Subject: Tender for stand-on delivery trolleys

Dear design office,

We are a regional postal service. Our carriers walk parcel rounds on town pavements, pushing hand carts, and the weight is wearing them out. We want a small electric delivery trolley: the carrier stands on it behind a closed cargo body and steers with a handlebar. We expect to call off 300 a year.

Each must take a 100 kg rider and 80 kg of parcels, in at least 250 litres of locked, rainproof space. The carrier opens it with one hand, and it must not fall shut in wind. The body must be in our yellow, and scratches should not show another colour.

Top speed is 6 km/h, the pavement limit here. Fully loaded it must climb 8% ramps, stay parked on them, and stop within 1 m on level dry ground. Our pavements fall up to 2% to the side. It must turn round between walls 4.5 m apart. Keep it within 800 mm wide and 1,550 mm long for our doors and van lifts, and under 80 kg empty. The closed cargo body must stay below 1,350 mm, so that short riders see over it.

The drive is rated at 48 V and 1,000 W in all, with protection to IP54. A round is 25 km on one charge. Our depot chargers give 54.6 V and 2 A through a 3-pin GX16 plug, and have twelve hours overnight. Carriers must be able to change the battery without tools. The trolleys work outdoors all year, from -10 to 40 °C.

Bids are scored on price and on repair over the years together, so we look for a mid-priced machine. We understand that you are a small vehicle workshop, at home in welded tube and sheet metal. Large hardened tools are out of reach at this number, and you have few hands for finishing work.

Kind regards,
Fleet purchasing

---

**What a round asks of it**

I reckon loads with 70 kg for the empty trolley, so 250 kg in all. An 8% ramp takes 250 × 9.81 × 0.08 = 196 N, and rolling about 37 N more. At a 120 mm wheel radius that is 28 N m. The other hard case is a rider with no parcels: a high centre of mass on a narrow machine.

**Drive in front, steer behind**

Steered front wheels would fit within 800 mm. A 240 x 74 wheel turned 30° needs a bay 184 mm wide. But they also need two knuckles and a tie rod, and motor leads and brake cables would flex at every turn. I fix the front wheels and steer the rear ones under the rider's board, with one bearing and one rod.

A single rear wheel would be simplest. With a rider and no cargo the centre of mass lies about 548 mm behind the front axle and 0.87 m up. The tipping line would pass 94 mm from it, which bears 0.11 g sideways. Two wheels on a 196 mm track would move the line to 157 mm, and 0.18 g; on the 300 mm chosen it lies at 190 mm, which bears 0.22 g. The pair still hides under a 370 mm board when straight.

At full lock the bogie turns 30°, and the trolley circles about a point 880 / tan 30° = 1,524 mm from its middle. With the outer wheel at 6 km/h that asks 0.14 g. So two wheels hold where one would tip, and each motor is governed to 133 rpm.

**Motors and brakes**

One central motor would need a differential and two shafts. Two bought 500 W hub motors need neither, and give 2 × 16 = 32 N m continuously against the 28 needed. Each hangs between two slotted 5 mm plates, its tyre rising between frame tubes with 27 mm clear on each side.

One lever pulls two cable calipers on 160 mm discs. A force limiter in each cable gives way at 90 N. With an 8 to 1 ramp, two pad faces and friction of 0.3 at 71 mm, that is 31 N m a disc, or about 510 N at the road. With the lever pulled to the grip, the limiters' springs raise this to about 600 N. With a 60 kg rider and no parcels the rear lifts at about 800 N, or 680 from the mat's front edge. The limiters come first only while the pads' friction stays under 0.34; grippier pads need weaker ones.

**A frame round wheels and battery**

Two levels of 22 mm tube stand 115 mm apart. The lower one carries wheels and battery, the upper one the cargo floor. S355 tube suits the workshop: hoops with two bends, sawn and notched braces, laser-cut plates, all welded in a jig and powder coated. None of it needs a dedicated press tool.

A 50 x 30 x 2.5 spine runs back to the bogie. Its weakest section is the 38.3 mm hole for the steering mast. With the rider well forward, the rear wheels push up with 1,070 N at 0.35 m behind the hole, less the rider's 980 N at 0.12 m: 257 N m. The net section of about 950 mm³ would see 270 MPa if the mast gave no help. The mast is welded to both walls and tied to the upper frame by a gusset, so it carries part of this. It is still the frame's tightest place. A kerb can double that stress, so each side has a 5 x 30 plate welded on, 120 mm long: 257,000 / (950 + 1,500) = 105 MPa, or 210 over a kerb, where S355 yields at 355.

**Mast, link and bogie**

The rider holds on to the bar, so the column's housing is a mast: 38 x 3 tube. A 300 N pull at 1,300 mm gives 335 N m at the spine's top, and 125 MPa in the tube. The column turns in two plain bushes about a metre apart and is zinc plated, since its whole length passes the upper bush.

A crossed rod joins arms of 42 and 56 mm, so 40° of bar gives 30° of bogie. A sprung damper with 60 N of preload, 72 mm out, centres the bar with 4 N m. The kingpin runs in one sealed double-row wheel bearing. If one rear wheel takes a 1,250 N axle load, its 150 mm offset puts 188 N m into the 30 mm pin: 71 MPa. The 12 mm crown sees about 100 MPa beside the pin, and the axle overhangs the fork's legs by only 30 mm.

**A yellow hull, opened from above**

A folded metal body means dressing seams by hand and paint that chips. I choose rotomoulded HDPE, 4 mm thick and yellow right through, from a two-part aluminium mould. It asks for leaning walls, round corners and sloping steps.

A rear door cannot swing, since the mast stands in a recess of the back wall, 11 mm from it. A side door would sweep half a metre of pavement. So nose and roof open as one lid of 3 mm polycarbonate, tinted through in the same yellow, vacuum-formed and hinged on the roof. A button releases the latch. A 200 N gas spring on a 59 mm lever gives 12 N m against an estimated 7 to 8 of weight. At full stroke a sprung tube locks it open until a thumb pushes it back.

HDPE grows by about 0.15 mm per metre and degree, nearly 7 mm over 0.9 m and 50 degrees. The striker therefore straddles the latch with 13 mm on each side. A folded aluminium bulkhead keeps parcels out of the middle of the nose and holds the latch's bracket.

**Battery and wiring**

Chargers at 54.6 V mean 13 lithium cells in series. Five in parallel give 17.5 Ah, or 819 Wh. The pack slides in from the front onto a floating plug, held by one thumb screw.

Controllers, contactor and vehicle board sit in a gasketed aluminium box behind it. Nearly all leads end in keyed, sealed plugs at its walls; the battery's cable passes a gland. Bar cables hang in loops for the steering, then follow the mast in ties. Stop button, key, lid button and charge socket share a console beside the mast.

**Building and repairing**

The kingpin's seat is bored while the spine is still a small weldment. After coating come the bogie, column, front wheels, board and control box, wired and shut. The shell then slides in from the front and takes six M8 screws from below. Lid and battery go on last.

Wheels, brakes, battery and the board's fuse are reached from outside. The control box is not: the shell and the plate under it must come off first. Repair is scored, so the hours this costs have to be worked out, and weighed against a hatch in the cargo floor.

**Check against the brief**

- Rider and parcels: the static sums above hold with the spine's side plates; the fatigue life of spine and mast welds has to be worked out, then tested under repeated load.
- Space: met by estimate, about 300 litres behind the bulkhead. The lid's seal against rain is to be tested. To keep it locked, the lid button must be dead without the key, which isn't shown yet.
- One-hand opening, held in wind: provided; the gust that the locking tube bears has to be worked out, then tested. Nobody may lean on the open lid, since its front edge has 13 times the spring's lever. A printed film inside the lid says so.
- Colour: met. The shell is yellow right through, and the lid's sheet is ordered in the same yellow, since a dark one would cover nose and roof in another colour.
- Speed: not shown. 133 × 60 × π × 0.24 m is 6.02 km/h, so the governor must be set lower, by its tolerance.
- 8% ramp: met, 28 of 32 N m. Without parcels the front tyres need a grip of 0.32, or 0.50 with the rider at the mat's rear edge, so wet ramps are to be tested; if they slip, the mat must end further forward.
- Parking: missed if the rider forgets the lever's catch; with it set, 510 N hold against 196. No parking brake applies itself. One must be added, set by a spring once the trolley has stopped with the mat empty, or when the current fails, and too weak to dip the nose; pushing by hand then takes a held release. Its force, its place at the wheels and its wiring have to be worked out.
- Stopping: 0.68 m by calculation, once the pads bite; the pads' friction is to be tested. The 0.32 m left is 0.19 s: if the rider's reaction counts, 1 m is missed and only a lower top speed would mend it, so the buyer must be asked.
- 2% side fall: narrow, and to be tested. Full lock asks 0.16 g. With the rider at the middle of the mat, rear wheels 300 mm apart bear 184 / 870 = 0.21 g there, where 196 mm would bear 0.18. A rider at the mat's rear edge moves the centre of mass back by 94 mm, which leaves 171 / 870 = 0.20 g, where 196 mm would leave no margin at all. The vehicle board also eases speed in tight bends. I would keep it off side slopes over 3°.
- Turning: met, about 4.0 m between walls.
- Size: met, 714 mm wide over the front axles' ends and 1,382 long, with the closed body 1,203 high at its hinges.
- Mass: estimated at 71 kg, without the parking brake and rollers still to come; to be weighed.
- 48 V and 1,000 W: met. IP54 and the temperature range: to be tested.
- Range: about 21 Wh/km suggests 39 km from a new pack; what cold and age leave of it has to be worked out, then tested.
- Charging: met, 17.5 Ah at 2 A is about nine hours, but only above 0 °C, as lithium cells demand; the depot's winter temperature is to be asked.
- Battery change without tools: met.
- Price: not costed, nor are repairs; the bid needs both.

One more hazard is open: with the rider off and 80 kg lying against the bulkhead, the nose would dip at an estimated 0.3 g. So an empty board brakes at only 0.1 g. The hand lever can still reach 0.4 g, and must be pulled gently by someone walking beside the trolley. Nothing catches the nose yet. Two free rollers under the front hoop must do it; their height over ramp feet and kerbs, which they meet before the tyres do, has to be worked out. Neither these rollers nor the parking brake that sets itself is in the model below, and both hold up its release.

design.py (build123d, millimetres) builds the pieces and their assembly, and ends with product, the parts list, where each made piece names the folder of its shop programs. Its other words: bodies: what moves as one, the first standing still; joins: how the copies of a body hold; joints: a tree, each at 0 in the pose drawn; stops: copies that meet at the end of a range; loops: pins that close a linkage; couples: gears, screws, belts and cables; rolls: how it runs on the floor; cables: drawn only; order: each copy with the way it comes from, and how far; show: about six seconds of the product at work; along: threaded on before the wire is fixed; carries: the load of its use; yearly: how many are made in a year; spec: the ratings, loads, sizes and flows of such a product; drives: what moves each axis; tools: tool points with their payload. Part 1 of 4:

FILE: design.py
"""Stand-on electric delivery trolley: two hub motors in a tube frame, a moulded cargo shell, and a rider's board on a steered bogie."""

import math
from functools import cache

from build123d import *

# Origin on the floor under the front axle; +x is the rider's left, +y the rear.

SIDES = (1, -1)


def polar(r, angle):
    return r * math.cos(math.radians(angle)), r * math.sin(math.radians(angle))


# Wheels and axes
FRONT_D, FRONT_W, TRACK = 240, 74, 520
REAR_D, REAR_W, REAR_TRACK, WHEELBASE = 180, 50, 300, 880
AXLE_Z, REAR_Z = FRONT_D / 2, REAR_D / 2
COLUMN_Y, KING_Y, BAR_Z = 530, WHEELBASE, 1300  # no trail, which on a steered rear axle would pull the bar further into a bend; a sprung damper centres it
LOCK_ANGLE = 40  # of the column, each way; the bogie turns 30
TOP_RPM = 133  # each wheel is governed to 6 km/h: full lock then asks 0.14 g, and the bogie bears 0.21

# Tube frame
TUBE, LOWER_WALL, UPPER_WALL = 22, 2, 1.5
POST_D, STRUT_D, BRACE_WALL = 18, 16, 1.5
LOWER_Z, UPPER_Z = 196, 311
FRAME_FRONT, FRAME_REAR, CROSS_Y = -190, 490, 270
SIDE_X, CARRIER_X, RAIL_X = 335, 335 - TUBE, 185
HOOP_R, CARRIER_R = 70, 50
GUARD_END, CARRIER_END = -4, -100
FRAME_LONG, FRAME_MID, RISE = FRAME_REAR - FRAME_FRONT, (FRAME_FRONT + FRAME_REAR) / 2, UPPER_Z - LOWER_Z
FRONT_POST_X, REAR_POST_X, INNER_POST_Y = 162, 250, 110
STRUT_FEET, STRUT_RUN, REAR_STRUT_X = (128, 228), 115, 45
STRUT_RISE = math.hypot(RISE, SIDE_X - CARRIER_X)
FLOOR_BAR, BOX_BAR, DECK_BAR = (50, 6), (25, 5), (40, 8)  # flat bar, wide and thick
FLOOR_BAR_X, FLOOR_BAR_Z, FLOOR_BOLT_X, FLOOR_BOLT_PITCH = 195, UPPER_Z + TUBE / 2 - FLOOR_BAR[1], 207, 270  # the shell's screws go in from below, beside the wheel rails
FLOOR_BOLTS = [(s * FLOOR_BOLT_X, FRAME_MID + k * FLOOR_BOLT_PITCH) for k in (-1, 0, 1) for s in SIDES]
LASHING_X, LASHING_HALF, LASHING_HOLE, LASHING_SLEEVE = 180, 108, 20, (14, 6.4)  # the rings are screwed to the floor bars, on sleeves that the shell may grow round
LASHINGS = [(s * LASHING_X, FRAME_MID + k * LASHING_HALF) for k in (-1, 1) for s in SIDES]
DROPOUT_T, DROPOUT_HALF, DROPOUT_BOTTOM, AXLE_FLATS = 5, 45, -22, 10
DROPOUT_TOP, DROPOUT_X = LOWER_Z - TUBE / 2 - AXLE_Z, (SIDE_X - RAIL_X) / 2
EAR_END, EAR_BOTTOM, CALIPER_HOLES = 110, 8, ((35, 30), (86, 30))
SPINE, SPINE_WALL, SPINE_R, SPINE_FRONT, SPINE_SHORT = (50, 30), 2.5, 5, 255, 27
SPINE_TOP = LOWER_Z - TUBE / 2
SPINE_Z, SPINE_BOTTOM = SPINE_TOP - SPINE[1] / 2, SPINE_TOP - SPINE[1]
SIDE_PLATE, SIDE_PLATE_R, SIDE_PLATE_Y = (5, SPINE[1], 120), 1, COLUMN_Y - 12  # flat bar beside the housing's hole, from before the lower hoop to the first deck bearer
TRAY_T, TRAY_W, TRAY_H, TRAY_FRONT, TRAY_REAR, TRAY_SCREW_Y = 1.5, 110, 22, -196, 278, -150
TRAY_Z, TRAY_FLARE = LOWER_Z + TUBE / 2, (5, 20)
LAMP_X, LAMP_OUT, LAMP_TAB, LAMP_RISE, LAMP_D = 212, 40, (24, 4), 65, 54

# Steering
HOUSING_D, HOUSING_WALL, HOUSING_HOLE, HOUSING_OUT = 38, 3, 38.3, 10  # the housing passes through the spine and is welded to both its walls
CUP_L, CUP_SPIGOT, CUP_NOSE, CUP_FUNNEL, CUP_HIGH = 35, 12, (32, 20), 2, 1130
HOUSING_Z = SPINE_BOTTOM - HOUSING_OUT
CUP_LOW = HOUSING_Z - CUP_L
GUSSET_HALF, GUSSET_TIP, GUSSET_NECK, GUSSET_SHORT = 60, 3, 25, 2  # the column gusset spreads the mast's push along the carrier hoop
BUSH_OD, BUSH_BORE, BUSH_L, BUSH_FLANGE, BUSH_T = 25, 22.16, 20, 33, 1.5
COLUMN_D, COLUMN_WALL, COLUMN_FOOT, COLUMN_LEAD = 22, 4, 94, 2  # plated, not painted, since its whole length passes the upper bush
COLLAR_D, COLLAR_L, COLLAR_SLIT, COLLAR_SCREW = 42, 15, 1.6, (5.5, 16)  # clamped last, with a 0.5 mm feeler between arm and lower bush: it takes up the welded lengths
BAR_D, BAR_WALL, BAR_W, BAR_NOTCH, BAR_VENT, GRIP_D, GRIP_L = 22.2, 4, 565, 22.5, 6, 32, 120  # 22.2 mm handlebar standard
ARM_T, ARM_HUB, ARM_BORE, HORN_R, PIN_D, PIN_L = 12, 20, 22.225, 50, 6, 40
ARM_EYE, CROWN_EYE = (42, 0), polar(56, 212)  # the link crosses from the column's left to the kingpin's right, and gears the bar down 4 to 3
CROWN_Z, CROWN_HALF, CROWN_HOLE, LEG_T, LEG_HALF, LEG_HOLE = 130, 120, 36.4, 8, 20, 20.4
STOP_W, STOP_T, STOP_BEND, STOP_OUT, STOP_Z, SENSOR_HOLES = 40, 8, 12, 36, 68, 12
EYE_WASHER, EYE_HOLE, BALL_W, EYE_REACH, JAM_AT, JAM_T = (28, 10.5, 4), 10.2, 14, 48, 27, 5  # M10 rod ends between hardened washers
EYE_HALF = BALL_W / 2 + EYE_WASHER[2]
LINK_Z = CROWN_Z - EYE_HALF
ARM_Z = LINK_Z - EYE_HALF - ARM_T
PIN_Z = ARM_Z + ARM_T / 2
LINK_ENDS = (Vector(ARM_EYE) + (0, COLUMN_Y, LINK_Z), Vector(CROWN_EYE) + (0, KING_Y, LINK_Z))
LINK_D, LINK_L, LINK_THREAD = 14, round((LINK_ENDS[1] - LINK_ENDS[0]).length - 2 * (JAM_AT + JAM_T), 1), 20
DAMPER_EYE, DAMPER_L, DAMPER_STROKE, ANCHOR_W, ANCHOR_H = (72, 0), 235, 48, 36, 44  # 60 N of preload hold the bar straight with 4 N m
DAMPER_ENDS = [Vector(DAMPER_EYE) + (0, COLUMN_Y - back, LINK_Z) for back in (0, DAMPER_L)]
KING_BEARING, WHEEL_BEARING, MOTOR_BEARING = (30, 60, 37, 42), (15, 32, 9, 20.4), (15, 35, 11, 21.4)  # DAC 306037, 6002, 6202: bore, outside, width, inner ring
KING_OD, KING_NOTCH, KING_LIP, KING_FOOT, KING_SEAT = 72, 72.1, 53, 145, 151
SEAT_GROOVE, SEAT_GROOVE_W, SEAT_CLIP_T, SEAT_RELIEF = 63, 2.15, 2, (60.6, 2)  # DIN 472 groove for a 60 mm bore
KING_COLLAR, KING_SPIGOT, KING_UNDER, KING_THREAD, SLIP, PRESS = 42, CROWN_HOLE - 0.4, 6, 20, 0.01, 0.02
KING_CAP, CAP_PILOT, CAP_HOLE = (40, 3.5), (29.9, 4), (10.5, 22.4)
REAR_AXLE_D, HUB_W, AXLE_THREAD = 20, 40, 18

# Rider's board
DECK_W, DECK_T, DECK_FRONT, DECK_KINK, TAIL_L, TAIL_ANGLE, TAIL_BEND, TAIL_CORNER = 370, 6, 555, 930, 135, 8, 20, 70
DECK_BEARERS, DECK_SCREW_X, DECK_BAR_L = (600, 780), (-170, 170), 364
DECK_Z, MAT_T = SPINE_TOP + DECK_BAR[1], 4
MAT_LEAD, MAT_LEAD_HOLE, SPINE_TIE_Y = (-SPINE[0] / 2 - SIDE_PLATE[0] - 2.7, 645), 20, 566  # the mat's lead leaves through the deck, and follows the spine's side plate

# Front wheel set
DISC_D, DISC_T, DISC_AT, DISC_PILOT, DISC_PCD, DISC_WINDOW = 160, 1.8, 56, 34, 44, (30, 62)  # six-bolt disc mount, M5 on 44 mm
PAD_AT, PAD_GAP, FIXED_PAD_GAP, CALIPER_ARM, CALIPER_SWING, LEVER_ARM = (70, -14), 0.6, 0.15, 34, 8, 24
LEVER_SWING = round(CALIPER_SWING * CALIPER_ARM / LEVER_ARM, 1)
LIMITER_D, LIMITER_L, LIMITER_STROKE, LIMITER_Y = 16, 56, 10, 335
AXLE_END, TAB_WASHER_T = 97, 3

# Shell: z, half width, nose, tail, fullness of the nose
SKIN = [(296, 332, -318, 562, 3.4), (476, 331, -303, 561, 3.35), (656, 329, -261, 558, 3.25),
        (836, 322, -176, 550, 3.15), (1016, 304, -55, 533, 3.1), (1196, 270, 96, 506, 3.1)]
WAIST, TAIL_R, ROOF_R, CHIN_R, EDGE_R, WALL, STEP = 0.62, 70, 50, 26, 12, 4, 2
ROOF_Z = SKIN[-1][0] - STEP
SEAM = ((-243, 509), (-118, 358))  # the step falls from the nose to the sides
RELIEF, RELIEF_Z, RELIEF_DEEP, RELIEF_RAMP, STEP_RAMP = (494, 97), 443, 3, 26, 18  # the steps slope, so that the powder coats them evenly
SHELL_MIDDLE, RIM_POINTS = Vector(0, 120, 0), 150
BEAD = [(331, 294, 11), (354, 294, 11), (354, 322, 14), (338, 338, 20), (320, 368, 11), (290, 368, 11), (290, 332, 11), (331, 322.5, 5)]  # section: x, z, corner radius; 7 mm clear of the carrier
BEAD_FRONT, BEAD_END, BEAD_TIP = 3, 115, 8
PLATE_T = 2.5
FLOOR_Z = UPPER_Z + TUBE / 2 + PLATE_T
CHIN_Y, CHIN_Z = FRAME_FRONT - 17, SKIN[0][0]  # the carrier lies under the floor, behind the chin
CHANNEL_W, CHANNEL_Y = 64, 500  # the column housing stands in a vee channel in the back
SHELL_NUT_D, SHELL_NUT_FLANGE, PILOT_HOLE, FLOOR_HOLE = 11, 20, 23, 10  # rivet nuts in the floor; their flanges find the holes in the carrier plate
BULKHEAD_W, BULKHEAD_L, BULKHEAD_T, BULKHEAD_SLOPE, BULKHEAD_Y = 390, 370, 2, 53, 20  # from the sill down to the floor behind the axle: it keeps the cargo out of the nose
BULKHEAD_FOOT, BULKHEAD_LIP, GUSSET_REACH, GUSSET_END = 44, 18, 205, 20

# Lid, seen along its opening direction: x, height up the slope, corner radius
# Its seat in the shell has a sloping rim, for the powder's sake
LID_TILT, LID_T, SEAL_T, SEAL_SQUEEZE, SEAL_W, SEAL_INSET, LEDGE, RAMP = 40, 3, 6.5, 3, 15, 2, 20, 40
LID_BACK = 320
LID_PLANE = Plane((0, 0, 0), x_dir=(1, 0, 0), z_dir=(0, -math.sin(math.radians(LID_TILT)), math.cos(math.radians(LID_TILT))))
LID_EDGE = [(115, 215, 130), (213, 340, 300), (228, 500, 1200), (232, 760, 900), (250, 900, 700), (250, round(Vector(0, LID_BACK, ROOF_Z).dot(LID_PLANE.y_dir)), 40)]
HINGE_X, HINGE_W, HINGE_R, LEAF_T, HINGE_HOLE_X, LID_HOLE_Y, ROOF_HOLE_Y = 130, 44, 4.5, 2.5, 12, LID_BACK - 40, LID_BACK + 42
LID_HOLE, LID_SLEEVE, LID_FLOAT = 10, (8, 5.3), 0.2  # sleeves longer than the lid is thick take the screws' clamp, and the lid may grow round them
HINGE_AT = Vector(0, LID_BACK + 4, ROOF_Z + HINGE_R)
HINGE_SCREW_X = [s * HINGE_X + k * HINGE_HOLE_X for s in SIDES for k in SIDES]
BRACKET_T, BRACKET_BEND, BRACKET_HALF, STUD_RISE, LID_BAR, STRIP = 6, 9, 155, 12, (25, 6), (25, 8)
RIB, RIB_WALL, RIB_CORNER, RIB_BEND, RIB_LEGS = 20, 1.5, 3, 60, [(160, 0), (180, 49), (195, 54), (167, 61)]  # square tube under the lid's middle: length and slope of each leg
RIB_START = Vector(0, LID_HOLE_Y - LID_BAR[0] / 2, ROOF_Z - LID_T - RIB / 2)
SPRING_TOP, SPRING_FOOT, SPRING_L = Vector(RIB / 2 - STUD_RISE, 320, 1125), Vector(RIB / 2 - STUD_RISE, 445, 1022), 245  # 1.7 to 1.9 times the lid's weight, all the way up
LOCK_TUBE, LOCK_AT, LOCK_SWING = (18.5, 16.5), 18, 3.3  # the gas spring's locking tube holds the open lid against wind and cold
SPRING_SCREWS, SPRING_FLANGE = [(-12, s * 24) for s in SIDES], 72
LATCH = Plane(LID_PLANE.from_local_coords((0, 282, 660)), (1, 0, 0), LID_PLANE.z_dir)  # about the striker's pin
LATCH_BODY, LATCH_TOP, LATCH_HOLES, LATCH_SET, CLAW_AT, CLAW_SWING = (60, 18, 56), 12, (21, -34), 3, (12, 0, 0), 55
SILL, SILL_NOTCH, SEAT_SLOPE, SEAT_HALF, SEAT_AT, SEAT_SCREW_X, SEAT_T, SEAT_SET = 312, 24, 27.5, (46, 16.5), 8, 38, 3, 4
STAY_ROOT, STAY_AT, STAY_HALF, STAY_SET = -50, 328, 20, 6  # the latch bracket's stay is screwed to the bulkhead, which carries the latch's pull and holds the sill
STAY_SCREWS = [(s * LATCH_HOLES[0], 0) for s in SIDES]
STRIKER_PAD, STRIKER_PIN_L, CHEEK_T, CHEEK_R, CHEEK_NOSE, CHEEK_FLARE, STRIKER_TAIL = (40, 64), 60, 8, 8, 16, (5, 10), (16.7, 30)
FLOOR_GLAND, RELEASE_AT, RELEASE_HOLE = (-90, -254), (90, -254), 19.5  # in the chin, lower than the cargo

# Electrics
BATTERY, BATTERY_FRONT = (108, 397, 80), -182
BATTERY_Z, BATTERY_REAR = TRAY_Z + TRAY_T, BATTERY_FRONT + BATTERY[1]
DOCK_W, DOCK_T, DOCK_GAP, DOCK_LIP, DOCK_SLOPE, PLUG, PLUG_HOLES, DOCK_SEAL = 50, 4, 6, 28, 10, (21, 33, 11), 17, (44, 24, 8.5)
BOX, BOX_FRONT, BOX_T, BOX_FLANGE, GASKET_T, GASKET_GAP, SPACER_D = (300, 155, 72), 300, 1.5, 18, 3, 2, 8
BOX_Y, BOX_Z = BOX_FRONT + BOX[1] / 2, LOWER_Z + TUBE / 2 + BOX_BAR[1]
BOX_FLOOR, BOX_TOP = BOX_Z + BOX_T, BOX_Z + BOX[2]
BOX_SCREWS = [*[(x, s * (BOX[1] / 2 + 10)) for x in (-120, 0, 120) for s in SIDES], *[(s * (BOX[0] / 2 + 10), 0) for s in SIDES]]
GLAND_HOLE, GLAND_Z, GLAND_H, GLAND_THREAD = 16.5, 252, 23, 8
SOCKET_D, MOTOR_SOCKET_D, SOCKET_NOSE, SOCKET_TAIL, PLUG_L, PLUG_THREAD, UPPER_ROW = 16, 20, 9, 12, 36, 8, 264
MOTOR_PORTS = {"left motor": (113, GLAND_Z), "right motor": (-113, GLAND_Z)}
FRONT_PORTS = {"left lamp": (72, GLAND_Z), "right lamp": (-72, GLAND_Z), "latch": (-36, GLAND_Z)}
REAR_PORTS = {"left tail": (132, GLAND_Z), "right tail": (-132, GLAND_Z), "console": (56, UPPER_ROW), "pod": (28, UPPER_ROW), "throttle": (-28, UPPER_ROW), "sensor": (-56, UPPER_ROW), "mat": (-84, UPPER_ROW)}
HOLDER_AT, HOLDER_DEEP = Vector(BOX[0] / 2, 345, UPPER_ROW), 30  # the board's fuse is changed from outside
DRIVER_X, DRIVER_Y, DRIVER_HOLES = 113, 388, 55
CONTACTOR_AT, FUSE_AT, UNIT_HOLES = (42, 337), (-38, 337), 28
BOARD, BOARD_T, BOARD_Y, BOARD_HOLES, STANDOFF_L = (150, 72), 1.6, 398, (70, 31), 8
BOARD_PLUGS = {"right driver": (-52, -30), "right lamp": (-35, -30), "latch": (-23, -30), "supply": (-7, -30), "coil": (12, -30), "left lamp": (30, -30), "left driver": (52, -30),
               "right tail": (-60, 30), "mat": (-49, 30), "sensor": (-38, 30), "throttle": (-21, 30), "pod": (-5, 30), "console": (30, 30), "left tail": (58, 30)}
CONSOLE, CONSOLE_X, CONSOLE_Z, CONSOLE_WALL, CONSOLE_PLATE_T, CONSOLE_HOLES = (110, 70, 46), -90, 1040, 3, 4, (63, 22)  # beside the column, with nothing that points at the rider
CONSOLE_Y, CONSOLE_ROW, CONSOLE_FLANGE, CONSOLE_DRAFT, PANEL_HOLE, DRAIN_D = COLUMN_Y + HOUSING_D / 2 + CONSOLE_PLATE_T + GASKET_GAP, 24, (142, 76), 1.5, 16.5, 3
CONSOLE_TURNS = {"top": 0, "end": -90, "bottom": 180}
CONTROLS = {"stop": ("top", 10), "key": ("end", 0), "lid": ("top", -34), "charge": ("bottom", -14), "lead": ("bottom", 25)}  # wall, and place along it; nothing tall stands beside the stop
THROTTLE_X, POD_X, PERCH_X, DISPLAY_RISE, DISPLAY_TILT, LEVER_TILT, BLADE_PIVOT, TRIGGER_PIVOT, TRIGGER_SWING = -152, 121, 142, 54, 30, 26, (0, 40), (-19, -14, -14), 20

LOW = (Align.CENTER, Align.CENTER, Align.MIN)
HIGH = (Align.CENTER, Align.CENTER, Align.MAX)


def outline(points, radius=0, plane=Plane.XY):
    """A closed sketch through points, its corners rounded by one radius or by one for each."""
    with BuildSketch(plane) as sketch:
        Polygon(*points, align=None)
        radii = radius if isinstance(radius, (list, tuple)) else [radius] * len(points)
        for point, r in zip(points, radii):
            if r:
                fillet(sketch.vertices().sort_by_distance((*point, 0))[0], r)
    return sketch.sketch


def half_section(points, radius=0):
    """(radius, z) points to revolve about z."""
    return outline(points, radius, Plane.XZ)


def folded(points, t, radius, plane):
    """The section of a sheet of thickness t along a middle line, with bends of that inner radius."""
    with BuildSketch(plane) as sketch:
        with BuildLine():
            FilletPolyline(*points, radius=radius + t / 2)
        trace(line_width=t)
    return sketch.sketch.clean()


def flatted(d, flats):
    """A circle with two flats, square to x."""
    with BuildSketch() as sketch:
        Circle(d / 2)
        Rectangle(flats, d, mode=Mode.INTERSECT)
    return sketch.sketch


def ring(outside, bore, length):
    with BuildPart() as part:
        Cylinder(outside / 2, length, align=LOW)
        Hole(bore / 2)
    return part.part


# ---------------------------------------------------------------- shell and lid

def nose_point(row, angle):
    z, half, nose, tail, n = row
    waist, s, c = nose + WAIST * (tail - nose), math.sin(angle), abs(math.cos(angle))
    r = (abs(s) ** n + c ** n) ** (-1 / n)
    return Vector(half * r * s, waist + (nose - waist) * r * c, z)


def lean(values, k):
    """How fast a size changes with height at row k."""
    step = SKIN[1][0] - SKIN[0][0]
    if 0 < k < len(values) - 1:
        return (values[k + 1] - values[k - 1]) / (2 * step)
    way = 1 if k == 0 else -1
    return (values[k + way] * 4 - values[k] * 3 - values[k + 2 * way]) * (way / (2 * step))


def skin_section(k, depth):
    z, half, _, tail, _ = row = SKIN[k]
    half -= depth * math.hypot(1, lean([r[1] for r in SKIN], k))
    tail -= depth * math.hypot(1, lean([r[3] for r in SKIN], k))
    points = []
    for angle in map(math.radians, range(-90, 91, 10)):
        along = (nose_point(row, angle + 1e-4) - nose_point(row, angle - 1e-4)).normalized() if abs(angle) < 1.5 else Vector(0, angle / abs(angle))
        out = Vector(along.Y, -along.X)
        points.append(nose_point(row, angle) - out * depth * math.hypot(1, lean([nose_point(r, angle) for r in SKIN], k).dot(out)))
    pitch = (points[1] - points[0]).length
    nose = Edge.make_spline(points, [Vector(0, -pitch), Vector(0, pitch)], parameters=list(range(len(points))), scale=False)
    with BuildLine() as back:
        FilletPolyline(points[-1], (half, tail, z), (-half, tail, z), points[0], radius=TAIL_R - depth)
    return Wire([nose, *back.edges()])


@cache
def skin(depth):
    """The shell's smooth body, at a depth under its outermost surface."""
    with BuildPart() as body:
        add(Solid.make_loft([skin_section(k, depth) for k in range(len(SKIN))]))
        if depth:
            split(bisect_by=Plane.XY.offset(SKIN[0][0] + depth))
            split(bisect_by=Plane.XY.offset(SKIN[-1][0] - depth), keep=Keep.BOTTOM)
        fillet(body.faces().sort_by(Axis.Z)[-1].edges(), ROOF_R - depth)
        fillet(body.faces().sort_by(Axis.Z)[0].edges(), CHIN_R - depth)
    return body.part


@cache
def lid_outline(grow):
    corners = [*LID_EDGE, *[(-x, v, r) for x, v, r in LID_EDGE[::-1]]]
    with BuildSketch() as sketch:
        add(outline([c[:2] for c in corners], [c[2] for c in corners]))
        if grow:
            offset(amount=grow)
    return sketch.face()


def prism(face):
    with BuildPart() as part:
        extrude(LID_PLANE.offset(600) * face, 500, dir=LID_PLANE.z_dir)
    return part.part


def first_hit(body, start, way):
    """Point and normal where a ray meets a body."""
    return min(body.find_intersection_points(Axis(start, way)), key=lambda hit: (hit[0] - start).length)


def rim(hits, raised):
    """Point, normal and way across, all round the foot of a step; raised points to its high side at the first hit."""
    across = [(hits[(k + 1) % len(hits)][0] - hits[k - 1][0]).cross(n).normalized() for k, (_, n) in enumerate(hits)]
    sign = math.copysign(1, across[0].dot(raised))
    return [(p, n, out * sign) for (p, n), out in zip(hits, across)]


def projected_rim(wire, plane, body):
    """The rim of a recess: an outline in a plane outside the body, thrown onto it."""
    points = [wire @ (k / RIM_POINTS) for k in range(RIM_POINTS)]
    return rim([first_hit(body, plane.from_local_coords(p), -plane.z_dir) for p in points], plane.from_local_coords(points[0]) - plane.from_local_coords(wire.center(CenterOf.MASS)))


def ramp(foot, angle, depth, heights):
    """Two loops on the sloping wall of a step, at these heights over its foot, for the surface at a depth."""
    run, shift = 1 / math.tan(math.radians(angle)), depth * math.tan(math.radians(angle / 2))
    return [[p + n * (h - depth) + out * (shift + h * run) for p, n, out in foot] for h in heights]


def lofted(*loops):
    return Solid.make_loft([Wire([Edge.make_spline(points, periodic=True, parameters=list(range(len(points) + 1)))]) for points in loops], ruled=True)


def flattened(points, normal, level):
    return [p + normal * (level - p.dot(normal)) for p in points]


@cache
def ledge_rim():
    return projected_rim(lid_outline(2).outer_wire(), LID_PLANE.offset(1200), skin(STEP + LID_T + SEAL_T))


def lid_recess(depth):
    """The sunk seat of the lid."""
    low, high = ramp(ledge_rim(), RAMP, depth, (-4, 14))
    return lofted(flattened(low, LID_PLANE.z_dir, 600), low, high, flattened(high, LID_PLANE.z_dir, 950)) - skin(STEP + LID_T + SEAL_T + depth)


@cache
def relief_rim():
    with BuildSketch() as slot:
        with Locations((0, RELIEF_Z)):
            SlotOverall(*RELIEF)
    return projected_rim(slot.face().outer_wire(), Plane.XZ.offset(400), skin(RELIEF_DEEP))


def relief(depth):
    """The round-ended panel sunk in the nose."""
    low, high = ramp(relief_rim(), RELIEF_RAMP, depth, (-2, RELIEF_DEEP + 2))
    return lofted(flattened(low, Vector(0, 1), -150), low, high, flattened(high, Vector(0, 1), -400)) - skin(RELIEF_DEEP + depth)


@cache
def seam_rim():
    (y0, z0), (y1, z1) = SEAM
    height = lambda y: sum(z0 + (z1 - z0) * min(1, max(0, (y + blend - y0) / (y1 - y0))) for blend in (-12, -6, 0, 6, 12)) / 5
    hits = []
    for k in range(RIM_POINTS):
        out, z = Vector(polar(1, 360 * k / RIM_POINTS)), z1
        for _ in range(4):
            hit = first_hit(skin(STEP), SHELL_MIDDLE + out * 600 + Vector(0, 0, z), -out)
            z = height(hit[0].Y)
        hits.append(hit)
    return rim(hits, Vector(0, 0, -1))


def below_seam(depth):
    low, high = ramp(seam_rim(), STEP_RAMP, depth, (-2, STEP + 2))
    spread = lambda points, factor, z: flattened([SHELL_MIDDLE + (p - SHELL_MIDDLE) * factor for p in points], Vector(0, 0, 1), z)
    return lofted(spread(high, 1.25, 250), high, low, spread(low, 0.5, 600))


def beads(depth):
    """The bumper beads, along each side and round the back as far as the channel."""
    _, half, _, tail, _ = SKIN[0]
    with BuildPart() as part:
        with BuildLine() as path:
            FilletPolyline((half, BEAD_FRONT + depth), (half, tail), (BEAD_END + depth, tail), radius=TAIL_R)
        with BuildSketch(Plane.XZ.offset(-BEAD_FRONT - depth)):
            add(outline([c[:2] for c in BEAD], [c[2] for c in BEAD]))
            if depth:
                offset(amount=-depth)
        sweep(path=path.line)
        fillet(part.faces().sort_by(Axis.Y)[0].edges() + part.faces().sort_by(Axis.X)[0].edges(), BEAD_TIP - depth)
        mirror(about=Plane.YZ)
    return part.part


@cache
def hull(depth):
    """The closed moulding: its outside at depth 0, its inside at the wall's depth."""
    x, back, chin, floor = CHANNEL_W / 2 + depth * math.tan(math.pi / 8), CHANNEL_Y - depth, CHIN_Y - depth, FLOOR_Z + depth
    channel = outline([(-x, back), (x, back), (x + 100, back + 100), (-x - 100, back + 100)], [14 + depth, 14 + depth, 0, 0], Plane.XY.offset(250))
    pocket = outline([(chin, 250), (600, 250), (600, floor), (chin, floor)], [0, 0, 0, 5 + depth], Plane.YZ)
    with BuildPart() as body:
        add(skin(depth))
        add(below_seam(depth), mode=Mode.INTERSECT)
        add(skin(depth + STEP))
        add(relief(depth), mode=Mode.SUBTRACT)
        add(lid_recess(depth), mode=Mode.SUBTRACT)
        extrude(channel, 1000, dir=(0, 0, 1), mode=Mode.SUBTRACT)
        extrude(pocket, 400, both=True, mode=Mode.SUBTRACT)
        edges = [edge for face in body.faces() if face.center().Z < floor + 0.01 and face.center().Y > chin - 0.01 for edge in face.edges()]
        fillet([edge for edge in edges if edges.count(edge) == 1], EDGE_R - depth)
        add(beads(depth))
    return body.part


@cache
def latch_seat():
    """Where the latch bracket's flat flange lies against the inside of the sill."""
    seat = Plane(LATCH.location * Pos(0, SEAT_AT, 0) * Rot(SEAT_SLOPE, 0, 0))
    seat = Plane(first_hit(skin(STEP + LID_T + SEAL_T + WALL), seat.origin, LATCH.z_dir)[0], seat.x_dir, seat.z_dir)
    corners = [first_hit(skin(STEP + LID_T + SEAL_T + WALL), seat.from_local_coords((SEAT_HALF[0], s * SEAT_HALF[1], -5)), seat.z_dir)[0] for s in SIDES]
    return seat.offset(min(seat.to_local_coords(corner).Z for corner in corners))


def sill_screws():
    """Point on the ledge and normal of the two screws that hold the latch bracket."""
    seat = latch_seat()
    return [(first_hit(skin(STEP + LID_T + SEAL_T), seat.from_local_coords((s * SEAT_SCREW_X, 0)), seat.z_dir)[0], seat.z_dir) for s in SIDES]


def shell_holes():
    """Point on the outside, way in and diameter of each drilled hole."""
    return [*[((*at, FLOOR_Z), (0, 0, 1), SHELL_NUT_D) for at in FLOOR_BOLTS],
            *[((*at, FLOOR_Z), (0, 0, 1), LASHING_HOLE) for at in LASHINGS],
            *[((*at, CHIN_Z), (0, 0, 1), d) for at, d in ((FLOOR_GLAND, GLAND_HOLE), (RELEASE_AT, RELEASE_HOLE))],
            *[((x, ROOF_HOLE_Y, ROOF_Z), (0, 0, -1), 5.5) for x in HINGE_SCREW_X],
            *[((x, CHANNEL_Y, SPRING_FOOT.Z + z), (0, -1, 0), 6.6) for x, z in SPRING_SCREWS],
            *[(point, -normal, 4.5) for point, normal in sill_screws()]]


@cache
def loading_outline():  # inside the ledge, above a sill that is notched for the striker
    low = LID_EDGE[0][1] + LEDGE
    with BuildSketch() as sketch:
        add(lid_outline(-LEDGE))
        with Locations((0, SILL)):
            Rectangle(600, 200, align=(Align.CENTER, Align.MAX), mode=Mode.SUBTRACT)
            Rectangle(2 * SILL_NOTCH, SILL - low, align=(Align.CENTER, Align.MAX))
        fillet([v for v in sketch.vertices() if v.Y < SILL + 0.1 and abs(v.X) > SILL_NOTCH + 1], 30)
        fillet([v for v in sketch.vertices() if abs(v.X) < SILL_NOTCH + 1], 8)
    return sketch.face()


@cache
def make_shell():
    opening = prism(loading_outline())
    surfaces = [hull(0).shell() - opening, hull(WALL).shell() - opening, (opening.shell() & hull(0)) - hull(WALL)]  # outside, inside, routed edge
    with BuildPart() as shell:
        add(Solid(Shell([face for surface in surfaces for face in surface.faces()])))
        add([Solid.make_cylinder(d / 2, WALL + 2, Plane(point, z_dir=way).offset(-1)) for point, way, d in shell_holes()], mode=Mode.SUBTRACT)
    return shell.part


@cache
def make_lid():
    with BuildPart() as lid:
        add(skin(STEP))
        add(prism(lid_outline(0)), mode=Mode.INTERSECT)
        add(skin(STEP + LID_T), mode=Mode.SUBTRACT)
        with Locations(*[(x, LID_HOLE_Y, ROOF_Z) for x in HINGE_SCREW_X]):
            Hole(LID_HOLE / 2, 2 * LID_T)
    return lid.part


@cache
def make_lid_seal():  # stuck inside the lid, squeezed on the ledge
    with BuildPart() as seal:
        add(prism(lid_outline(-SEAL_INSET)))
        add(prism(lid_outline(-SEAL_INSET - SEAL_W)), mode=Mode.SUBTRACT)
        add(skin(STEP + LID_T), mode=Mode.INTERSECT)
        add(skin(STEP + LID_T + SEAL_T + SEAL_SQUEEZE), mode=Mode.SUBTRACT)
    return seal.part


def rib_points():
    points = [RIB_START]
    for length, slope in RIB_LEGS:
        points.append(points[-1] - Vector(0, *polar(length, slope)))
    return points


def rib_end():
    *_, before, end = rib_points()
    return Plane(end, x_dir=(1, 0, 0), z_dir=end - before)


def make_lid_rib():  # carries the gas spring's push to the striker; it is bedded in elastic polyurethane, which is not drawn
    with BuildPart() as rib:
        with BuildLine() as path:
            FilletPolyline(*rib_points(), radius=RIB_BEND)
        with BuildSketch(Plane(RIB_START, x_dir=(1, 0, 0), z_dir=(0, -1, 0))):
            RectangleRounded(RIB, RIB, RIB_CORNER)
            RectangleRounded(RIB - 2 * RIB_WALL, RIB - 2 * RIB_WALL, RIB_CORNER - RIB_WALL, mode=Mode.SUBTRACT)
        sweep(path=path.line)
    return rib.part


@cache
def make_striker():  # bonded into the rib and inside the lid; its flared cheeks straddle the latch with 13 mm each way, for the shell's scatter and growth
    (flare, flare_l), (tail, tail_l), outside = CHEEK_FLARE, STRIKER_TAIL, STRIKER_PIN_L / 2
    inside = outside - CHEEK_T
    cheek = [(outside, 80), (inside, 80), (inside, flare_l - CHEEK_NOSE), (inside + flare, -CHEEK_NOSE), (outside, -CHEEK_NOSE)]
    with BuildPart() as striker:
        with BuildSketch(LATCH):
            RectangleRounded(*STRIKER_PAD, 6)
        extrude(amount=80)
        add(skin(STEP + LID_T + SEAL_T), mode=Mode.SUBTRACT)
        for s in SIDES:
            extrude(LATCH.location * outline([(s * v, w) for v, w in cheek], 0, Plane.YZ), CHEEK_R, both=True)
        with Locations(LATCH):
            Cylinder(PIN_D / 2, STRIKER_PIN_L, rotation=(90, 0, 0), mode=Mode.SUBTRACT)
        with Locations(rib_end()):
            Box(RIB, RIB + 6, RIB + 1, align=LOW)
        with BuildSketch(rib_end()):
            RectangleRounded(tail, tail, 2)
        extrude(amount=-tail_l)
        add(skin(STEP + LID_T + 0.15), mode=Mode.INTERSECT)
    return striker.part


def make_latch_bracket():  # about the striker's pin; the slots in its web set the seal's squeeze, those in its ears centre the latch along the slope, those in its stay take up the shell's scatter
    t, (half, long), back = SEAT_T, SEAT_HALF, -(LATCH_BODY[1] + SEAT_T) / 2
    seat = Plane(LATCH.location.inverse() * latch_seat().location)
    tip = seat.from_local_coords((0, long, -t / 2))
    knee = tip.Z - (tip.Y - back) * math.tan(math.radians(SEAT_SLOPE))
    stay = Plane(LATCH.location.inverse() * BULKHEAD * STAY_SEAT.location)
    toe, heel = (stay.from_local_coords((0, s * STAY_HALF, t / 2)) for s in SIDES)
    with BuildPart() as bracket:
        extrude(folded([(toe.Y, toe.Z), (heel.Y, heel.Z), (back, STAY_ROOT), (back, knee), (tip.Y, tip.Z)], t, t, Plane.YZ), half, both=True)
        with Locations((0, 0, -CHEEK_NOSE - 4)):
            Box(2 * SILL_NOTCH, 100, 100, align=LOW, mode=Mode.SUBTRACT)
        fillet(bracket.edges().filter_by(Axis(stay.origin, stay.z_dir)).group_by(Axis.Z)[0], 8)
        with BuildSketch(stay):
            with Locations(*STAY_SCREWS):
                SlotCenterToCenter(2 * STAY_SET, 4.5, rotation=90)
        extrude(amount=t, mode=Mode.SUBTRACT)
        with BuildSketch(Plane.XZ):
            with Locations(*[(s * LATCH_HOLES[0], LATCH_HOLES[1]) for s in SIDES]):
                SlotCenterToCenter(2 * LATCH_SET, 4.5, rotation=90)
        extrude(amount=LATCH_BODY[1], mode=Mode.SUBTRACT)
        with BuildSketch(seat):
            with Locations(*[(s * SEAT_SCREW_X, 0) for s in SIDES]):
                SlotCenterToCenter(2 * SEAT_SET, 4.5, rotation=90)
        extrude(amount=2 * t, both=True, mode=Mode.SUBTRACT)
    return bracket.part


def make_lid_bracket():  # backs the hinges, across the end of the rib
    return tapped_bar(LID_BAR, 2 * BRACKET_HALF, HINGE_SCREW_X, 5)


def make_spring_lug():  # about the gas spring's upper ball; it laps the rib's side, under the lid bracket
    top, rear = ROOF_Z - LID_T - LID_BAR[1] - SPRING_TOP.Z, LID_HOLE_Y + LID_BAR[0] / 2 - SPRING_TOP.Y
    with BuildPart() as lug:
        extrude(outline([(rear, top), (rear - 65, top), (rear - 65, top - 10), (-4, -16), (18, -4)], [0, 3, 3, 10, 10]), BRACKET_T, dir=(0, 0, 1))
        Hole(3)
    return lug.part


def make_spring_bracket():  # its arm is welded to the hinge strip, so that the gas spring's force stays in steel
    t, reach, half = BRACKET_T, SPRING_FOOT.Y - CHANNEL_Y + WALL, SPRING_FLANGE / 2
    y, top = ROOF_HOLE_Y - CHANNEL_Y + WALL, ROOF_Z - WALL - STRIP[1] - SPRING_FOOT.Z
    side = [(1, -half), (1, half), (reach + 6, half), (y + 10, top - 12), (y + 10, top), (y - 10, top), (y - 10, top - 20), (reach - 6, -half)]
    with BuildPart() as bracket:
        extrude(folded([(-24, -t / 2), ((RIB + t) / 2, -t / 2), ((RIB + t) / 2, y - 15)], t, BRACKET_BEND, Plane.XY), top + 5, both=True)
        extrude(outline(side, [0, 0, 15, 10, 0, 0, 10, 20], Plane.YZ), 30, both=True, mode=Mode.INTERSECT)
        with Locations(Plane.XZ):
            with Locations(*SPRING_SCREWS):
                Hole(3)
        with Locations(Plane.YZ):
            with Locations((reach, 0)):
                Hole(3)
    return bracket.part


def tapped_bar(size, length, holes, d):
    """Flat bar along x on z = 0, with tapped holes at these x."""
    with BuildPart() as bar:
        Box(length, *size, align=LOW)
        with Locations(*[(x, 0) for x in holes]):
            Hole(d / 2)
    return bar.part


def make_hinge_strip():
    return tapped_bar(STRIP, 2 * BRACKET_HALF, HINGE_SCREW_X, 5)


def make_carrier_plate():  # carries the shell's floor and roofs the battery bay
    x, front, rear = CARRIER_X + 5, FRAME_FRONT - 8, FRAME_REAR + 8
    half = [(245, front), (298, -110), (x, 60), (x, rear)]
    with BuildPart() as plate:
        extrude(outline([*half, *[(-a, b) for a, b in half[::-1]]], [30, 30, 30, 58, 58, 30, 30, 30]), PLATE_T)
        with Locations(*FLOOR_BOLTS):
            Hole(PILOT_HOLE / 2)
        with Locations(*LASHINGS):
            Hole(4.5)
    return plate.part


BULKHEAD_PANEL = Plane((0, 0, BULKHEAD_T / 2), x_dir=(1, 0, 0), z_dir=(0, *polar(1, 180 - BULKHEAD_SLOPE)))  # z runs up its middle
STAY_SEAT = Plane(BULKHEAD_PANEL.from_local_coords((0, BULKHEAD_T / 2, STAY_AT)), x_dir=(1, 0, 0), z_dir=BULKHEAD_PANEL.y_dir)


def make_bulkhead():  # about its knee; its gussets stand on the floor, and the front lashing rings hold its foot
    t, half, top = BULKHEAD_T, BULKHEAD_W / 2, BULKHEAD_PANEL.from_local_coords((0, 0, BULKHEAD_L))
    run, rise = polar(1, BULKHEAD_SLOPE)
    low, high, x = GUSSET_END * run / rise, (GUSSET_REACH - GUSSET_END * rise) / run, half - t / 2
    with BuildPart() as bulkhead:
        extrude(folded([(-x, -GUSSET_REACH), (-x, 0), (x, 0), (x, -GUSSET_REACH)], t, t, BULKHEAD_PANEL.offset(low)), high - low, dir=BULKHEAD_PANEL.z_dir)
        split(bisect_by=Plane.XY)
        split(bisect_by=Plane.XZ.offset(GUSSET_REACH), keep=Keep.BOTTOM)
        fillet(bulkhead.edges().filter_by(Axis.X).group_by(Axis.Z)[0].group_by(Axis.Y)[0], 15)
        extrude(folded([(BULKHEAD_FOOT, t / 2), (0, t / 2), (top.Y, top.Z), (top.Y - BULKHEAD_LIP, top.Z)], t, t, Plane.YZ), half - 2 * t, both=True)
        fillet(bulkhead.edges().filter_by(Axis.Z).group_by(Axis.Y)[-1] + bulkhead.edges().filter_by(Axis.Z).group_by(Axis.Y)[0], 8)
        with Locations(*[(x, y - BULKHEAD_Y) for x, y in LASHINGS[:2]]):
            Hole(3.3, 2 * t)
        with Locations(STAY_SEAT):
            with Locations(*STAY_SCREWS):
                Hole(2.7, 2 * t)
    return bulkhead.part


def cover(size, radius, t, holes, d, window=None):
    """A flat cover, or with a window its gasket."""
    with BuildPart() as part:
        with BuildSketch():
            RectangleRounded(*size, radius)
            if window:
                RectangleRounded(*window, mode=Mode.SUBTRACT)
            with Locations(*holes):
                Circle(d / 2, mode=Mode.SUBTRACT)
        extrude(amount=t)
    return part.part


# ---------------------------------------------------------------- welded frame

def hoop(half, leg, radius, wall):
    with BuildPart() as part:
        with BuildLine() as path:
            FilletPolyline((-half, leg), (-half, 0), (half, 0), (half, leg), radius=radius)
        with BuildSketch(Plane((-half, leg, 0), z_dir=(0, -1, 0))):
            Circle(TUBE / 2)
            Circle(TUBE / 2 - wall, mode=Mode.SUBTRACT)
        sweep(path=path.line)
    return part.part


HOOPS = {"lower": (SIDE_X, FRAME_LONG / 2, HOOP_R, LOWER_WALL),  # half width, leg, bend radius, wall
         "guard": (SIDE_X, GUARD_END - FRAME_FRONT, HOOP_R, UPPER_WALL),
         "carrier": (CARRIER_X, FRAME_REAR - CARRIER_END, CARRIER_R, UPPER_WALL)}


def make_lower_hoop():
    return hoop(*HOOPS["lower"])


def make_guard_hoop():
    return hoop(*HOOPS["guard"])


def make_carrier_hoop():
    return hoop(*HOOPS["carrier"])


def notched(d, wall, span, short, angle, ends):
    """A tube along z between two frame tubes that lie span apart and cross it at angle; at the ends named it is notched, and stops short of their axes."""
    with BuildPart() as part:
        with BuildSketch(Plane.XY.offset(short - span / 2)):
            Circle(d / 2)
            Circle(d / 2 - wall, mode=Mode.SUBTRACT)
        extrude(amount=span - short * len(ends))
        with Locations(*[(0, 0, end * span / 2) for end in ends]):
            Cylinder(TUBE / 2, 4 * TUBE, rotation=(angle, 0, 0), mode=Mode.SUBTRACT)
    return part.part


BRACES = {"wheel rail": (TUBE, LOWER_WALL, FRAME_LONG, 5, 90, SIDES),
          "cross tube": (TUBE, LOWER_WALL, 2 * RAIL_X, 5, 90, SIDES),
          "post": (POST_D, BRACE_WALL, RISE, 7, 90, SIDES),
          "inner post": (POST_D, BRACE_WALL, FLOOR_BAR_Z - LOWER_Z, 7, 90, (-1,)),
          "strut": (STRUT_D, BRACE_WALL, math.hypot(STRUT_RISE, STRUT_RUN), 9, math.degrees(math.atan2(STRUT_RISE, STRUT_RUN)), SIDES),
          "rear strut": (STRUT_D, BRACE_WALL, math.hypot(RISE, STRUT_RUN), 9, math.degrees(math.atan2(RISE, STRUT_RUN)), SIDES)}


def make_wheel_rail():
    return notched(*BRACES["wheel rail"])


def make_cross_tube():
    return notched(*BRACES["cross tube"])


def make_post():
    return notched(*BRACES["post"])


def make_inner_post():
    return notched(*BRACES["inner post"])


def make_strut():
    return notched(*BRACES["strut"])


def make_rear_strut():
    return notched(*BRACES["rear strut"])


FLOOR_BAR_HALF = FRAME_LONG / 2 - (TUBE / 2 * math.sqrt(2) + UPPER_Z - FLOOR_BAR_Z - FLOOR_BAR[1] / 2)
FLOOR_BAR_HOLES = [(k * FLOOR_BOLT_PITCH, FLOOR_BAR_X - FLOOR_BOLT_X) for k in (-1, 0, 1)]
FLOOR_BAR_THREADS = [(s * LASHING_HALF, FLOOR_BAR_X - LASHING_X) for s in SIDES]


def make_floor_bar():  # its bevelled ends lie on the hoops
    (wide, thick), end = FLOOR_BAR, FLOOR_BAR_HALF
    with BuildPart() as bar:
        extrude(outline([(thick / 2 - end, 0), (end - thick / 2, 0), (end + thick / 2, thick), (-end - thick / 2, thick)], 0, Plane.XZ), wide / 2, both=True)
        with Locations(*FLOOR_BAR_HOLES):
            Hole(FLOOR_HOLE / 2)
        with Locations(*FLOOR_BAR_THREADS):
            Hole(3)
    return bar.part


BOX_BAR_L, BOX_BAR_Y = FRAME_REAR - CROSS_Y + TUBE, (FRAME_REAR + CROSS_Y) / 2
BOX_BAR_HOLES = [DRIVER_Y + s * DRIVER_HOLES - BOX_BAR_Y for s in SIDES]


def make_box_bearer():
    return tapped_bar(BOX_BAR, BOX_BAR_L, BOX_BAR_HOLES, 5)


def make_deck_bearer():
    return tapped_bar(DECK_BAR, DECK_BAR_L, DECK_SCREW_X, 6)


def dropout(corners, radii, holes=()):
    """A plate about the axle, with a slot for its flats that opens downward."""
    half = AXLE_FLATS / 2 + 0.15
    mouth = [(-half - 2, DROPOUT_BOTTOM), (-half, DROPOUT_BOTTOM + 4), (-half, 0), (half, 0), (half, DROPOUT_BOTTOM + 4), (half + 2, DROPOUT_BOTTOM)]
    with BuildPart() as plate:
        with BuildSketch():
            add(outline([*mouth, *corners], [0] * len(mouth) + radii))
            add(flatted(12.1, 2 * half), mode=Mode.SUBTRACT)
            for hole in holes:
                with Locations(hole):
                    Circle(3.3, mode=Mode.SUBTRACT)
        extrude(amount=DROPOUT_T / 2, both=True)
    return plate.part


def make_inner_dropout():
    return dropout([(DROPOUT_HALF, DROPOUT_BOTTOM), (DROPOUT_HALF, DROPOUT_TOP), (-DROPOUT_HALF, DROPOUT_TOP), (-DROPOUT_HALF, DROPOUT_BOTTOM)], [15, 0, 0, 15])


def make_outer_dropout():  # its ear carries the caliper
    corners = [(24, DROPOUT_BOTTOM), (34, EAR_BOTTOM), (EAR_END, EAR_BOTTOM), (EAR_END, DROPOUT_TOP), (-DROPOUT_HALF, DROPOUT_TOP), (-DROPOUT_HALF, -4), (-22, DROPOUT_BOTTOM)]
    return dropout(corners, [8, 8, 10, 0, 0, 10, 10], CALIPER_HOLES)


def make_spine():  # about the column's axis
    with BuildPart() as spine:
        with BuildSketch(Plane.XZ.offset(COLUMN_Y - SPINE_FRONT)):
            RectangleRounded(*SPINE, SPINE_R)
            RectangleRounded(SPINE[0] - 2 * SPINE_WALL, SPINE[1] - 2 * SPINE_WALL, SPINE_R - SPINE_WALL, mode=Mode.SUBTRACT)
        extrude(amount=SPINE_FRONT - KING_Y + SPINE_SHORT)
        Hole(HOUSING_HOLE / 2)
        with Locations((0, KING_Y - COLUMN_Y)):
            Hole(KING_NOTCH / 2)
    return spine.part


def make_side_plate():  # stiffens the spine beside the column housing's hole
    thick, high, long = SIDE_PLATE
    with BuildPart() as plate:
        with BuildSketch(Plane.XZ):
            RectangleRounded(thick, high, SIDE_PLATE_R)
        extrude(amount=long / 2, both=True)
    return plate.part


HOUSING_L = CUP_HIGH - CUP_L - HOUSING_Z


def make_column_housing():
    return ring(HOUSING_D, HOUSING_D - 2 * HOUSING_WALL, HOUSING_L)


CUP_SPIGOT_D = HOUSING_D - 2 * HOUSING_WALL - 0.3


def make_column_cup():  # seat of a flanged bush, mouth on z = 0; its nose lets the link pass at full lock, and its funnel leads the column in
    r, nose, spigot, bore, top = HOUSING_D / 2, CUP_NOSE[0] / 2, CUP_SPIGOT_D / 2, BUSH_OD / 2, CUP_L + CUP_SPIGOT
    with BuildPart() as cup:
        revolve(half_section([(bore + 0.5, 0), (nose - 0.5, 0), (nose, 0.5), (nose, CUP_NOSE[1]), (r, CUP_NOSE[1]), (r, CUP_L),
                              (spigot, CUP_L), (spigot, top - 0.5), (spigot - 0.5, top), (bore + CUP_FUNNEL, top), (bore, top - CUP_FUNNEL), (bore, 0.5)]), Axis.Z)
    return cup.part


def make_column_gusset():  # ties the housing to the carrier
    hoop = FRAME_REAR + TUBE / 2 - COLUMN_Y
    side = [(GUSSET_HALF, hoop), (GUSSET_HALF, hoop + GUSSET_TIP), (GUSSET_NECK, -GUSSET_SHORT)]
    with BuildPart() as gusset:
        with BuildSketch():
            add(outline([*side, *[(-x, y) for x, y in reversed(side)]], [0, 2, 2, 2, 2, 0]))
            Circle(HOUSING_D / 2, mode=Mode.SUBTRACT)
        extrude(amount=DROPOUT_T / 2, both=True)
    return gusset.part


KING_HIGH, KING_STEPS = DECK_Z - KING_FOOT, (KING_SEAT - KING_FOOT, KING_SEAT + KING_BEARING[2] - KING_FOOT)

def make_kingpin_housing():  # the bearing is pressed up against its lip, which takes the rider's weight, over a circlip; the deck rests on it
    r, bore, groove, relief, lip = KING_OD / 2, (KING_BEARING[1] - PRESS) / 2, SEAT_GROOVE / 2, SEAT_RELIEF[0] / 2, KING_LIP / 2
    low, high = KING_STEPS
    inside = [(lip, KING_HIGH), (lip, high), (relief, high), (relief, high - SEAT_RELIEF[1]), (bore, high - SEAT_RELIEF[1]),
              (bore, low), (groove, low), (groove, low - SEAT_GROOVE_W), (bore, low - SEAT_GROOVE_W), (bore, 1)]
    with BuildPart() as housing:
        revolve(half_section([(bore + 1, 0), (r - 0.5, 0), (r, 0.5), (r, KING_HIGH), *inside]), Axis.Z)
    return housing.part


def make_battery_tray():  # its walls flare at the front, to lead the pack in
    t, x, (flare, flare_l) = TRAY_T, (TRAY_W + TRAY_T) / 2, TRAY_FLARE
    knee = TRAY_FRONT + flare_l
    with BuildPart() as tray:
        extrude(folded([(-x, TRAY_H), (-x, t / 2), (x, t / 2), (x, TRAY_H)], t, t, Plane.XZ.offset(-knee - 5)), TRAY_REAR - knee - 5, dir=(0, 1, 0))
        chamfer(tray.edges().filter_by(Axis.X).group_by(Axis.Z)[-1].group_by(Axis.Y)[-1], 8)
        with Locations((0, knee + 5)):
            Box(TRAY_W - 4 * t, flare_l + 5, t, align=(Align.CENTER, Align.MAX, Align.MIN))
        for s in SIDES:
            extrude(folded([(s * x, knee + 5), (s * x, knee), (s * (x + flare), TRAY_FRONT)], t, t, Plane.XY.offset(4 * t)), TRAY_H - 4 * t, dir=(0, 0, 1))
        with BuildSketch():
            with Locations((0, TRAY_SCREW_Y)):
                SlotCenterToCenter(6, 6.6, rotation=90)  # the pack is pushed home before its screw is tightened
        extrude(amount=t, mode=Mode.SUBTRACT)
        with Locations(*[(0, y) for y in (-60, 40, 140)]):
            Hole(25)  # lighten and drain it
    return tray.part


def make_battery_dock():  # about the foot of the pack's rear face; the pack wedges under its lip and meets the plug
    t, slope = DOCK_T, math.radians(DOCK_SLOPE)
    back = DOCK_GAP + t / 2
    knee = BATTERY[2] + t / 2 / math.cos(slope) - back * math.tan(slope)
    lip = polar(DOCK_LIP, 180 - DOCK_SLOPE)
    with BuildPart() as dock:
        extrude(folded([(back + DOCK_LIP, t / 2), (back, t / 2), (back, knee), (back + lip[0], knee + lip[1])], t, t, Plane.YZ), DOCK_W / 2, both=True)
        with BuildSketch(Plane.XZ):
            with Locations((0, GLAND_Z - BATTERY_Z)):
                RectangleRounded(PLUG[0] + 2, PLUG[2] + 2, 1.5)
                with GridLocations(2 * PLUG_HOLES, 0, 2, 1):
                    Circle(2)
        extrude(amount=-DOCK_GAP - t, mode=Mode.SUBTRACT)
    return dock.part


def make_lamp_tab():  # about the lamp's screw
    half, root = LAMP_TAB[0] / 2, TUBE / 2 - LAMP_OUT
    with BuildPart() as tab:
        extrude(outline([(-half, root), (half, root), (half, half), (-half, half)], [0, 0, 10, 10]), LAMP_TAB[1] / 2, both=True)
        Hole(3.3)
    return tab.part


def make_stop_bracket():  # the steering arm's horns meet its upright; its foot carries the angle sensor
    t = STOP_T
    with BuildPart() as bracket:
        extrude(folded([(-STOP_OUT - t / 2, SPINE_BOTTOM - STOP_Z), (-STOP_OUT - t / 2, t / 2), (20, t / 2)], t, STOP_BEND, Plane.YZ), STOP_W / 2, both=True)
        fillet(bracket.edges().filter_by(Axis.Z).group_by(Axis.Y)[-1], 8)
        with Locations(*[(s * SENSOR_HOLES, 0) for s in SIDES]):
            Hole(2.25)
    return bracket.part


def make_damper_bracket():  # about the damper's front eye; its upright is welded to the spine's side
    t, x = STOP_T, SPINE[0] / 2 + STOP_T / 2 - DAMPER_EYE[0]
    with BuildPart() as bracket:
        extrude(folded([(x, ANCHOR_H), (x, t / 2), (ANCHOR_W / 2, t / 2)], t, STOP_BEND, Plane.XZ), ANCHOR_W / 2, both=True)
        fillet(bracket.edges().filter_by(Axis.Z).group_by(Axis.X)[-1], 12)
        Hole(EYE_HOLE / 2)
    return bracket.part


CONSOLE_SCREWS = [(s * CONSOLE_HOLES[0], k * CONSOLE_HOLES[1]) for s in SIDES for k in SIDES]


def make_console_plate():  # about the console's middle; it reaches past the column housing
    (w, h), reach = CONSOLE_FLANGE, CONSOLE_X - HOUSING_D / 2
    with BuildPart() as plate:
        extrude(outline([(reach, -h / 2), (w / 2, -h / 2), (w / 2, h / 2), (reach, h / 2)], 10), CONSOLE_PLATE_T)
        with Locations(*CONSOLE_SCREWS):
            Hole(2)
    return plate.part


# ---------------------------------------------------------------- steering, bogie and board

COLUMN_L, NOTCH_Z = BAR_Z - 5 - COLUMN_FOOT, BAR_Z + (BAR_NOTCH - BAR_D) / 2 - COLUMN_FOOT


def make_column():
    with BuildPart() as column:
        add(ring(COLUMN_D, COLUMN_D - 2 * COLUMN_WALL, COLUMN_L))
        chamfer(column.edges().filter_by(GeomType.CIRCLE).group_by(SortBy.RADIUS)[-1], COLUMN_LEAD)  # the foot finds the bushes; the head is prepared for its weld
        with Locations((0, 0, NOTCH_Z)):
            Cylinder(BAR_NOTCH / 2, 2 * COLUMN_D, rotation=(0, 90, 0), mode=Mode.SUBTRACT)
        with Locations((0, 0, PIN_Z - COLUMN_FOOT)):
            Cylinder(PIN_D / 2, 2 * COLUMN_D, rotation=(90, 0, 0), mode=Mode.SUBTRACT)
    return column.part


def make_handlebar():  # its vent, inside the column's notch, lets the plating baths through
    with BuildPart() as bar:
        add(ring(BAR_D, BAR_D - 2 * BAR_WALL, BAR_W))
        with Locations(Plane((BAR_D / 2, 0, BAR_W / 2), z_dir=(1, 0, 0))):
            Hole(BAR_VENT / 2, BAR_D / 2)
    return bar.part


def make_steering_arm():
    horn = math.degrees(math.atan2(STOP_W / 2, STOP_OUT)) + LOCK_ANGLE - 90
    tip = [(DAMPER_EYE[0] + 14, y) for y in (-14, 14)]
    with BuildPart() as arm:
        with BuildSketch():
            corners = [(0, 0), polar(HORN_R, horn), *tip, polar(ARM_HUB - 1, 70), (0, 8), polar(ARM_HUB - 1, 150), polar(HORN_R, 160 - horn), polar(HORN_R, 180 - horn)]
            add(outline(corners, [0, 3, 12, 12, 0, 0, 0, 3, 3]))
            Circle(ARM_HUB)
        extrude(amount=ARM_T)
        Hole(ARM_BORE / 2)
        with Locations(ARM_EYE, DAMPER_EYE):
            Hole(EYE_HOLE / 2)
        with Locations((0, 0, ARM_T / 2)):
            Cylinder(PIN_D / 2, 2 * ARM_HUB + 2, rotation=(90, 0, 0), mode=Mode.SUBTRACT)
    return arm.part


def make_link_rod():
    with BuildPart() as rod:
        Cylinder(LINK_D / 2, LINK_L)
        chamfer(rod.edges().filter_by(GeomType.CIRCLE), 0.5)
        with Locations(*[Plane((0, 0, s * LINK_L / 2), z_dir=(0, 0, s)) for s in SIDES]):
            Hole(5, LINK_THREAD)
    return rod.part


KING_SHOULDER = KING_SEAT - CROWN_Z
KING_L = KING_SHOULDER + KING_BEARING[2] - CAP_PILOT[1] - 0.5  # short of the cap, which clamps the inner rings


def make_kingpin():  # fillet-welded to the crown all round, at its collar and at its spigot
    journal, collar, spigot = (KING_BEARING[0] - SLIP) / 2, KING_COLLAR / 2, KING_SPIGOT / 2
    with BuildPart() as pin:
        revolve(half_section([(0, -KING_UNDER), (spigot - 0.5, -KING_UNDER), (spigot, 0.5 - KING_UNDER), (spigot, ARM_T), (collar, ARM_T), (collar, KING_SHOULDER),
                              (journal, KING_SHOULDER), (journal, KING_L - 0.5), (journal - 0.5, KING_L), (0, KING_L)]), Axis.Z)
        with Locations((0, 0, KING_L)):
            Hole(5, KING_THREAD)
    return pin.part


def make_kingpin_cap():  # about the bearing's upper face
    (across, t), (pilot, deep) = KING_CAP, CAP_PILOT
    with BuildPart() as cap:
        revolve(half_section([(0, -deep), (pilot / 2 - 0.5, -deep), (pilot / 2, 0.5 - deep), (pilot / 2, 0), (across / 2, 0), (across / 2, t), (0, t)]), Axis.Z)
        with Locations((0, 0, t)):
            CounterSinkHole(CAP_HOLE[0] / 2, CAP_HOLE[1] / 2, counter_sink_angle=90)
    return cap.part


def make_fork_crown():  # about the kingpin; the link hangs under its ear
    x, y = CROWN_HALF, LEG_HALF
    with BuildPart() as crown:
        corners = [(x, -y), (x, y), (20, 34), (-20, 34), (-x, y), (-x, -y), (CROWN_EYE[0] - 8, CROWN_EYE[1] - 17), (20, -34)]
        extrude(outline(corners, [0, 0, 30, 30, 0, 0, 14, 0]), ARM_T, dir=(0, 0, 1))
        Hole(CROWN_HOLE / 2)
        with Locations(CROWN_EYE):
            Hole(EYE_HOLE / 2)
    return crown.part


def make_fork_leg():  # about the axle
    with BuildPart() as leg:
        with BuildSketch():
            Circle(LEG_HALF)
            Rectangle(2 * LEG_HALF, CROWN_Z - REAR_Z, align=(Align.CENTER, Align.MIN))
            Circle(LEG_HOLE / 2, mode=Mode.SUBTRACT)
        extrude(amount=LEG_T / 2, both=True)
    return leg.part


AXLE_SHOULDER, AXLE_HALF = (REAR_TRACK - HUB_W) / 2, (REAR_TRACK + HUB_W) / 2 - 0.5


def make_rear_axle():
    journal = (WHEEL_BEARING[0] - SLIP) / 2
    half = [(REAR_AXLE_D / 2, AXLE_SHOULDER), (journal, AXLE_SHOULDER), (journal, AXLE_HALF - 0.8), (journal - 0.8, AXLE_HALF), (0, AXLE_HALF)]
    with BuildPart() as axle:
        revolve(half_section([*[(r, -z) for r, z in half[::-1]], *half]), Axis.Z)
        with Locations(*[Plane((0, 0, s * AXLE_HALF), z_dir=(0, 0, s)) for s in SIDES]):
            Hole(3, AXLE_THREAD)
    return axle.part
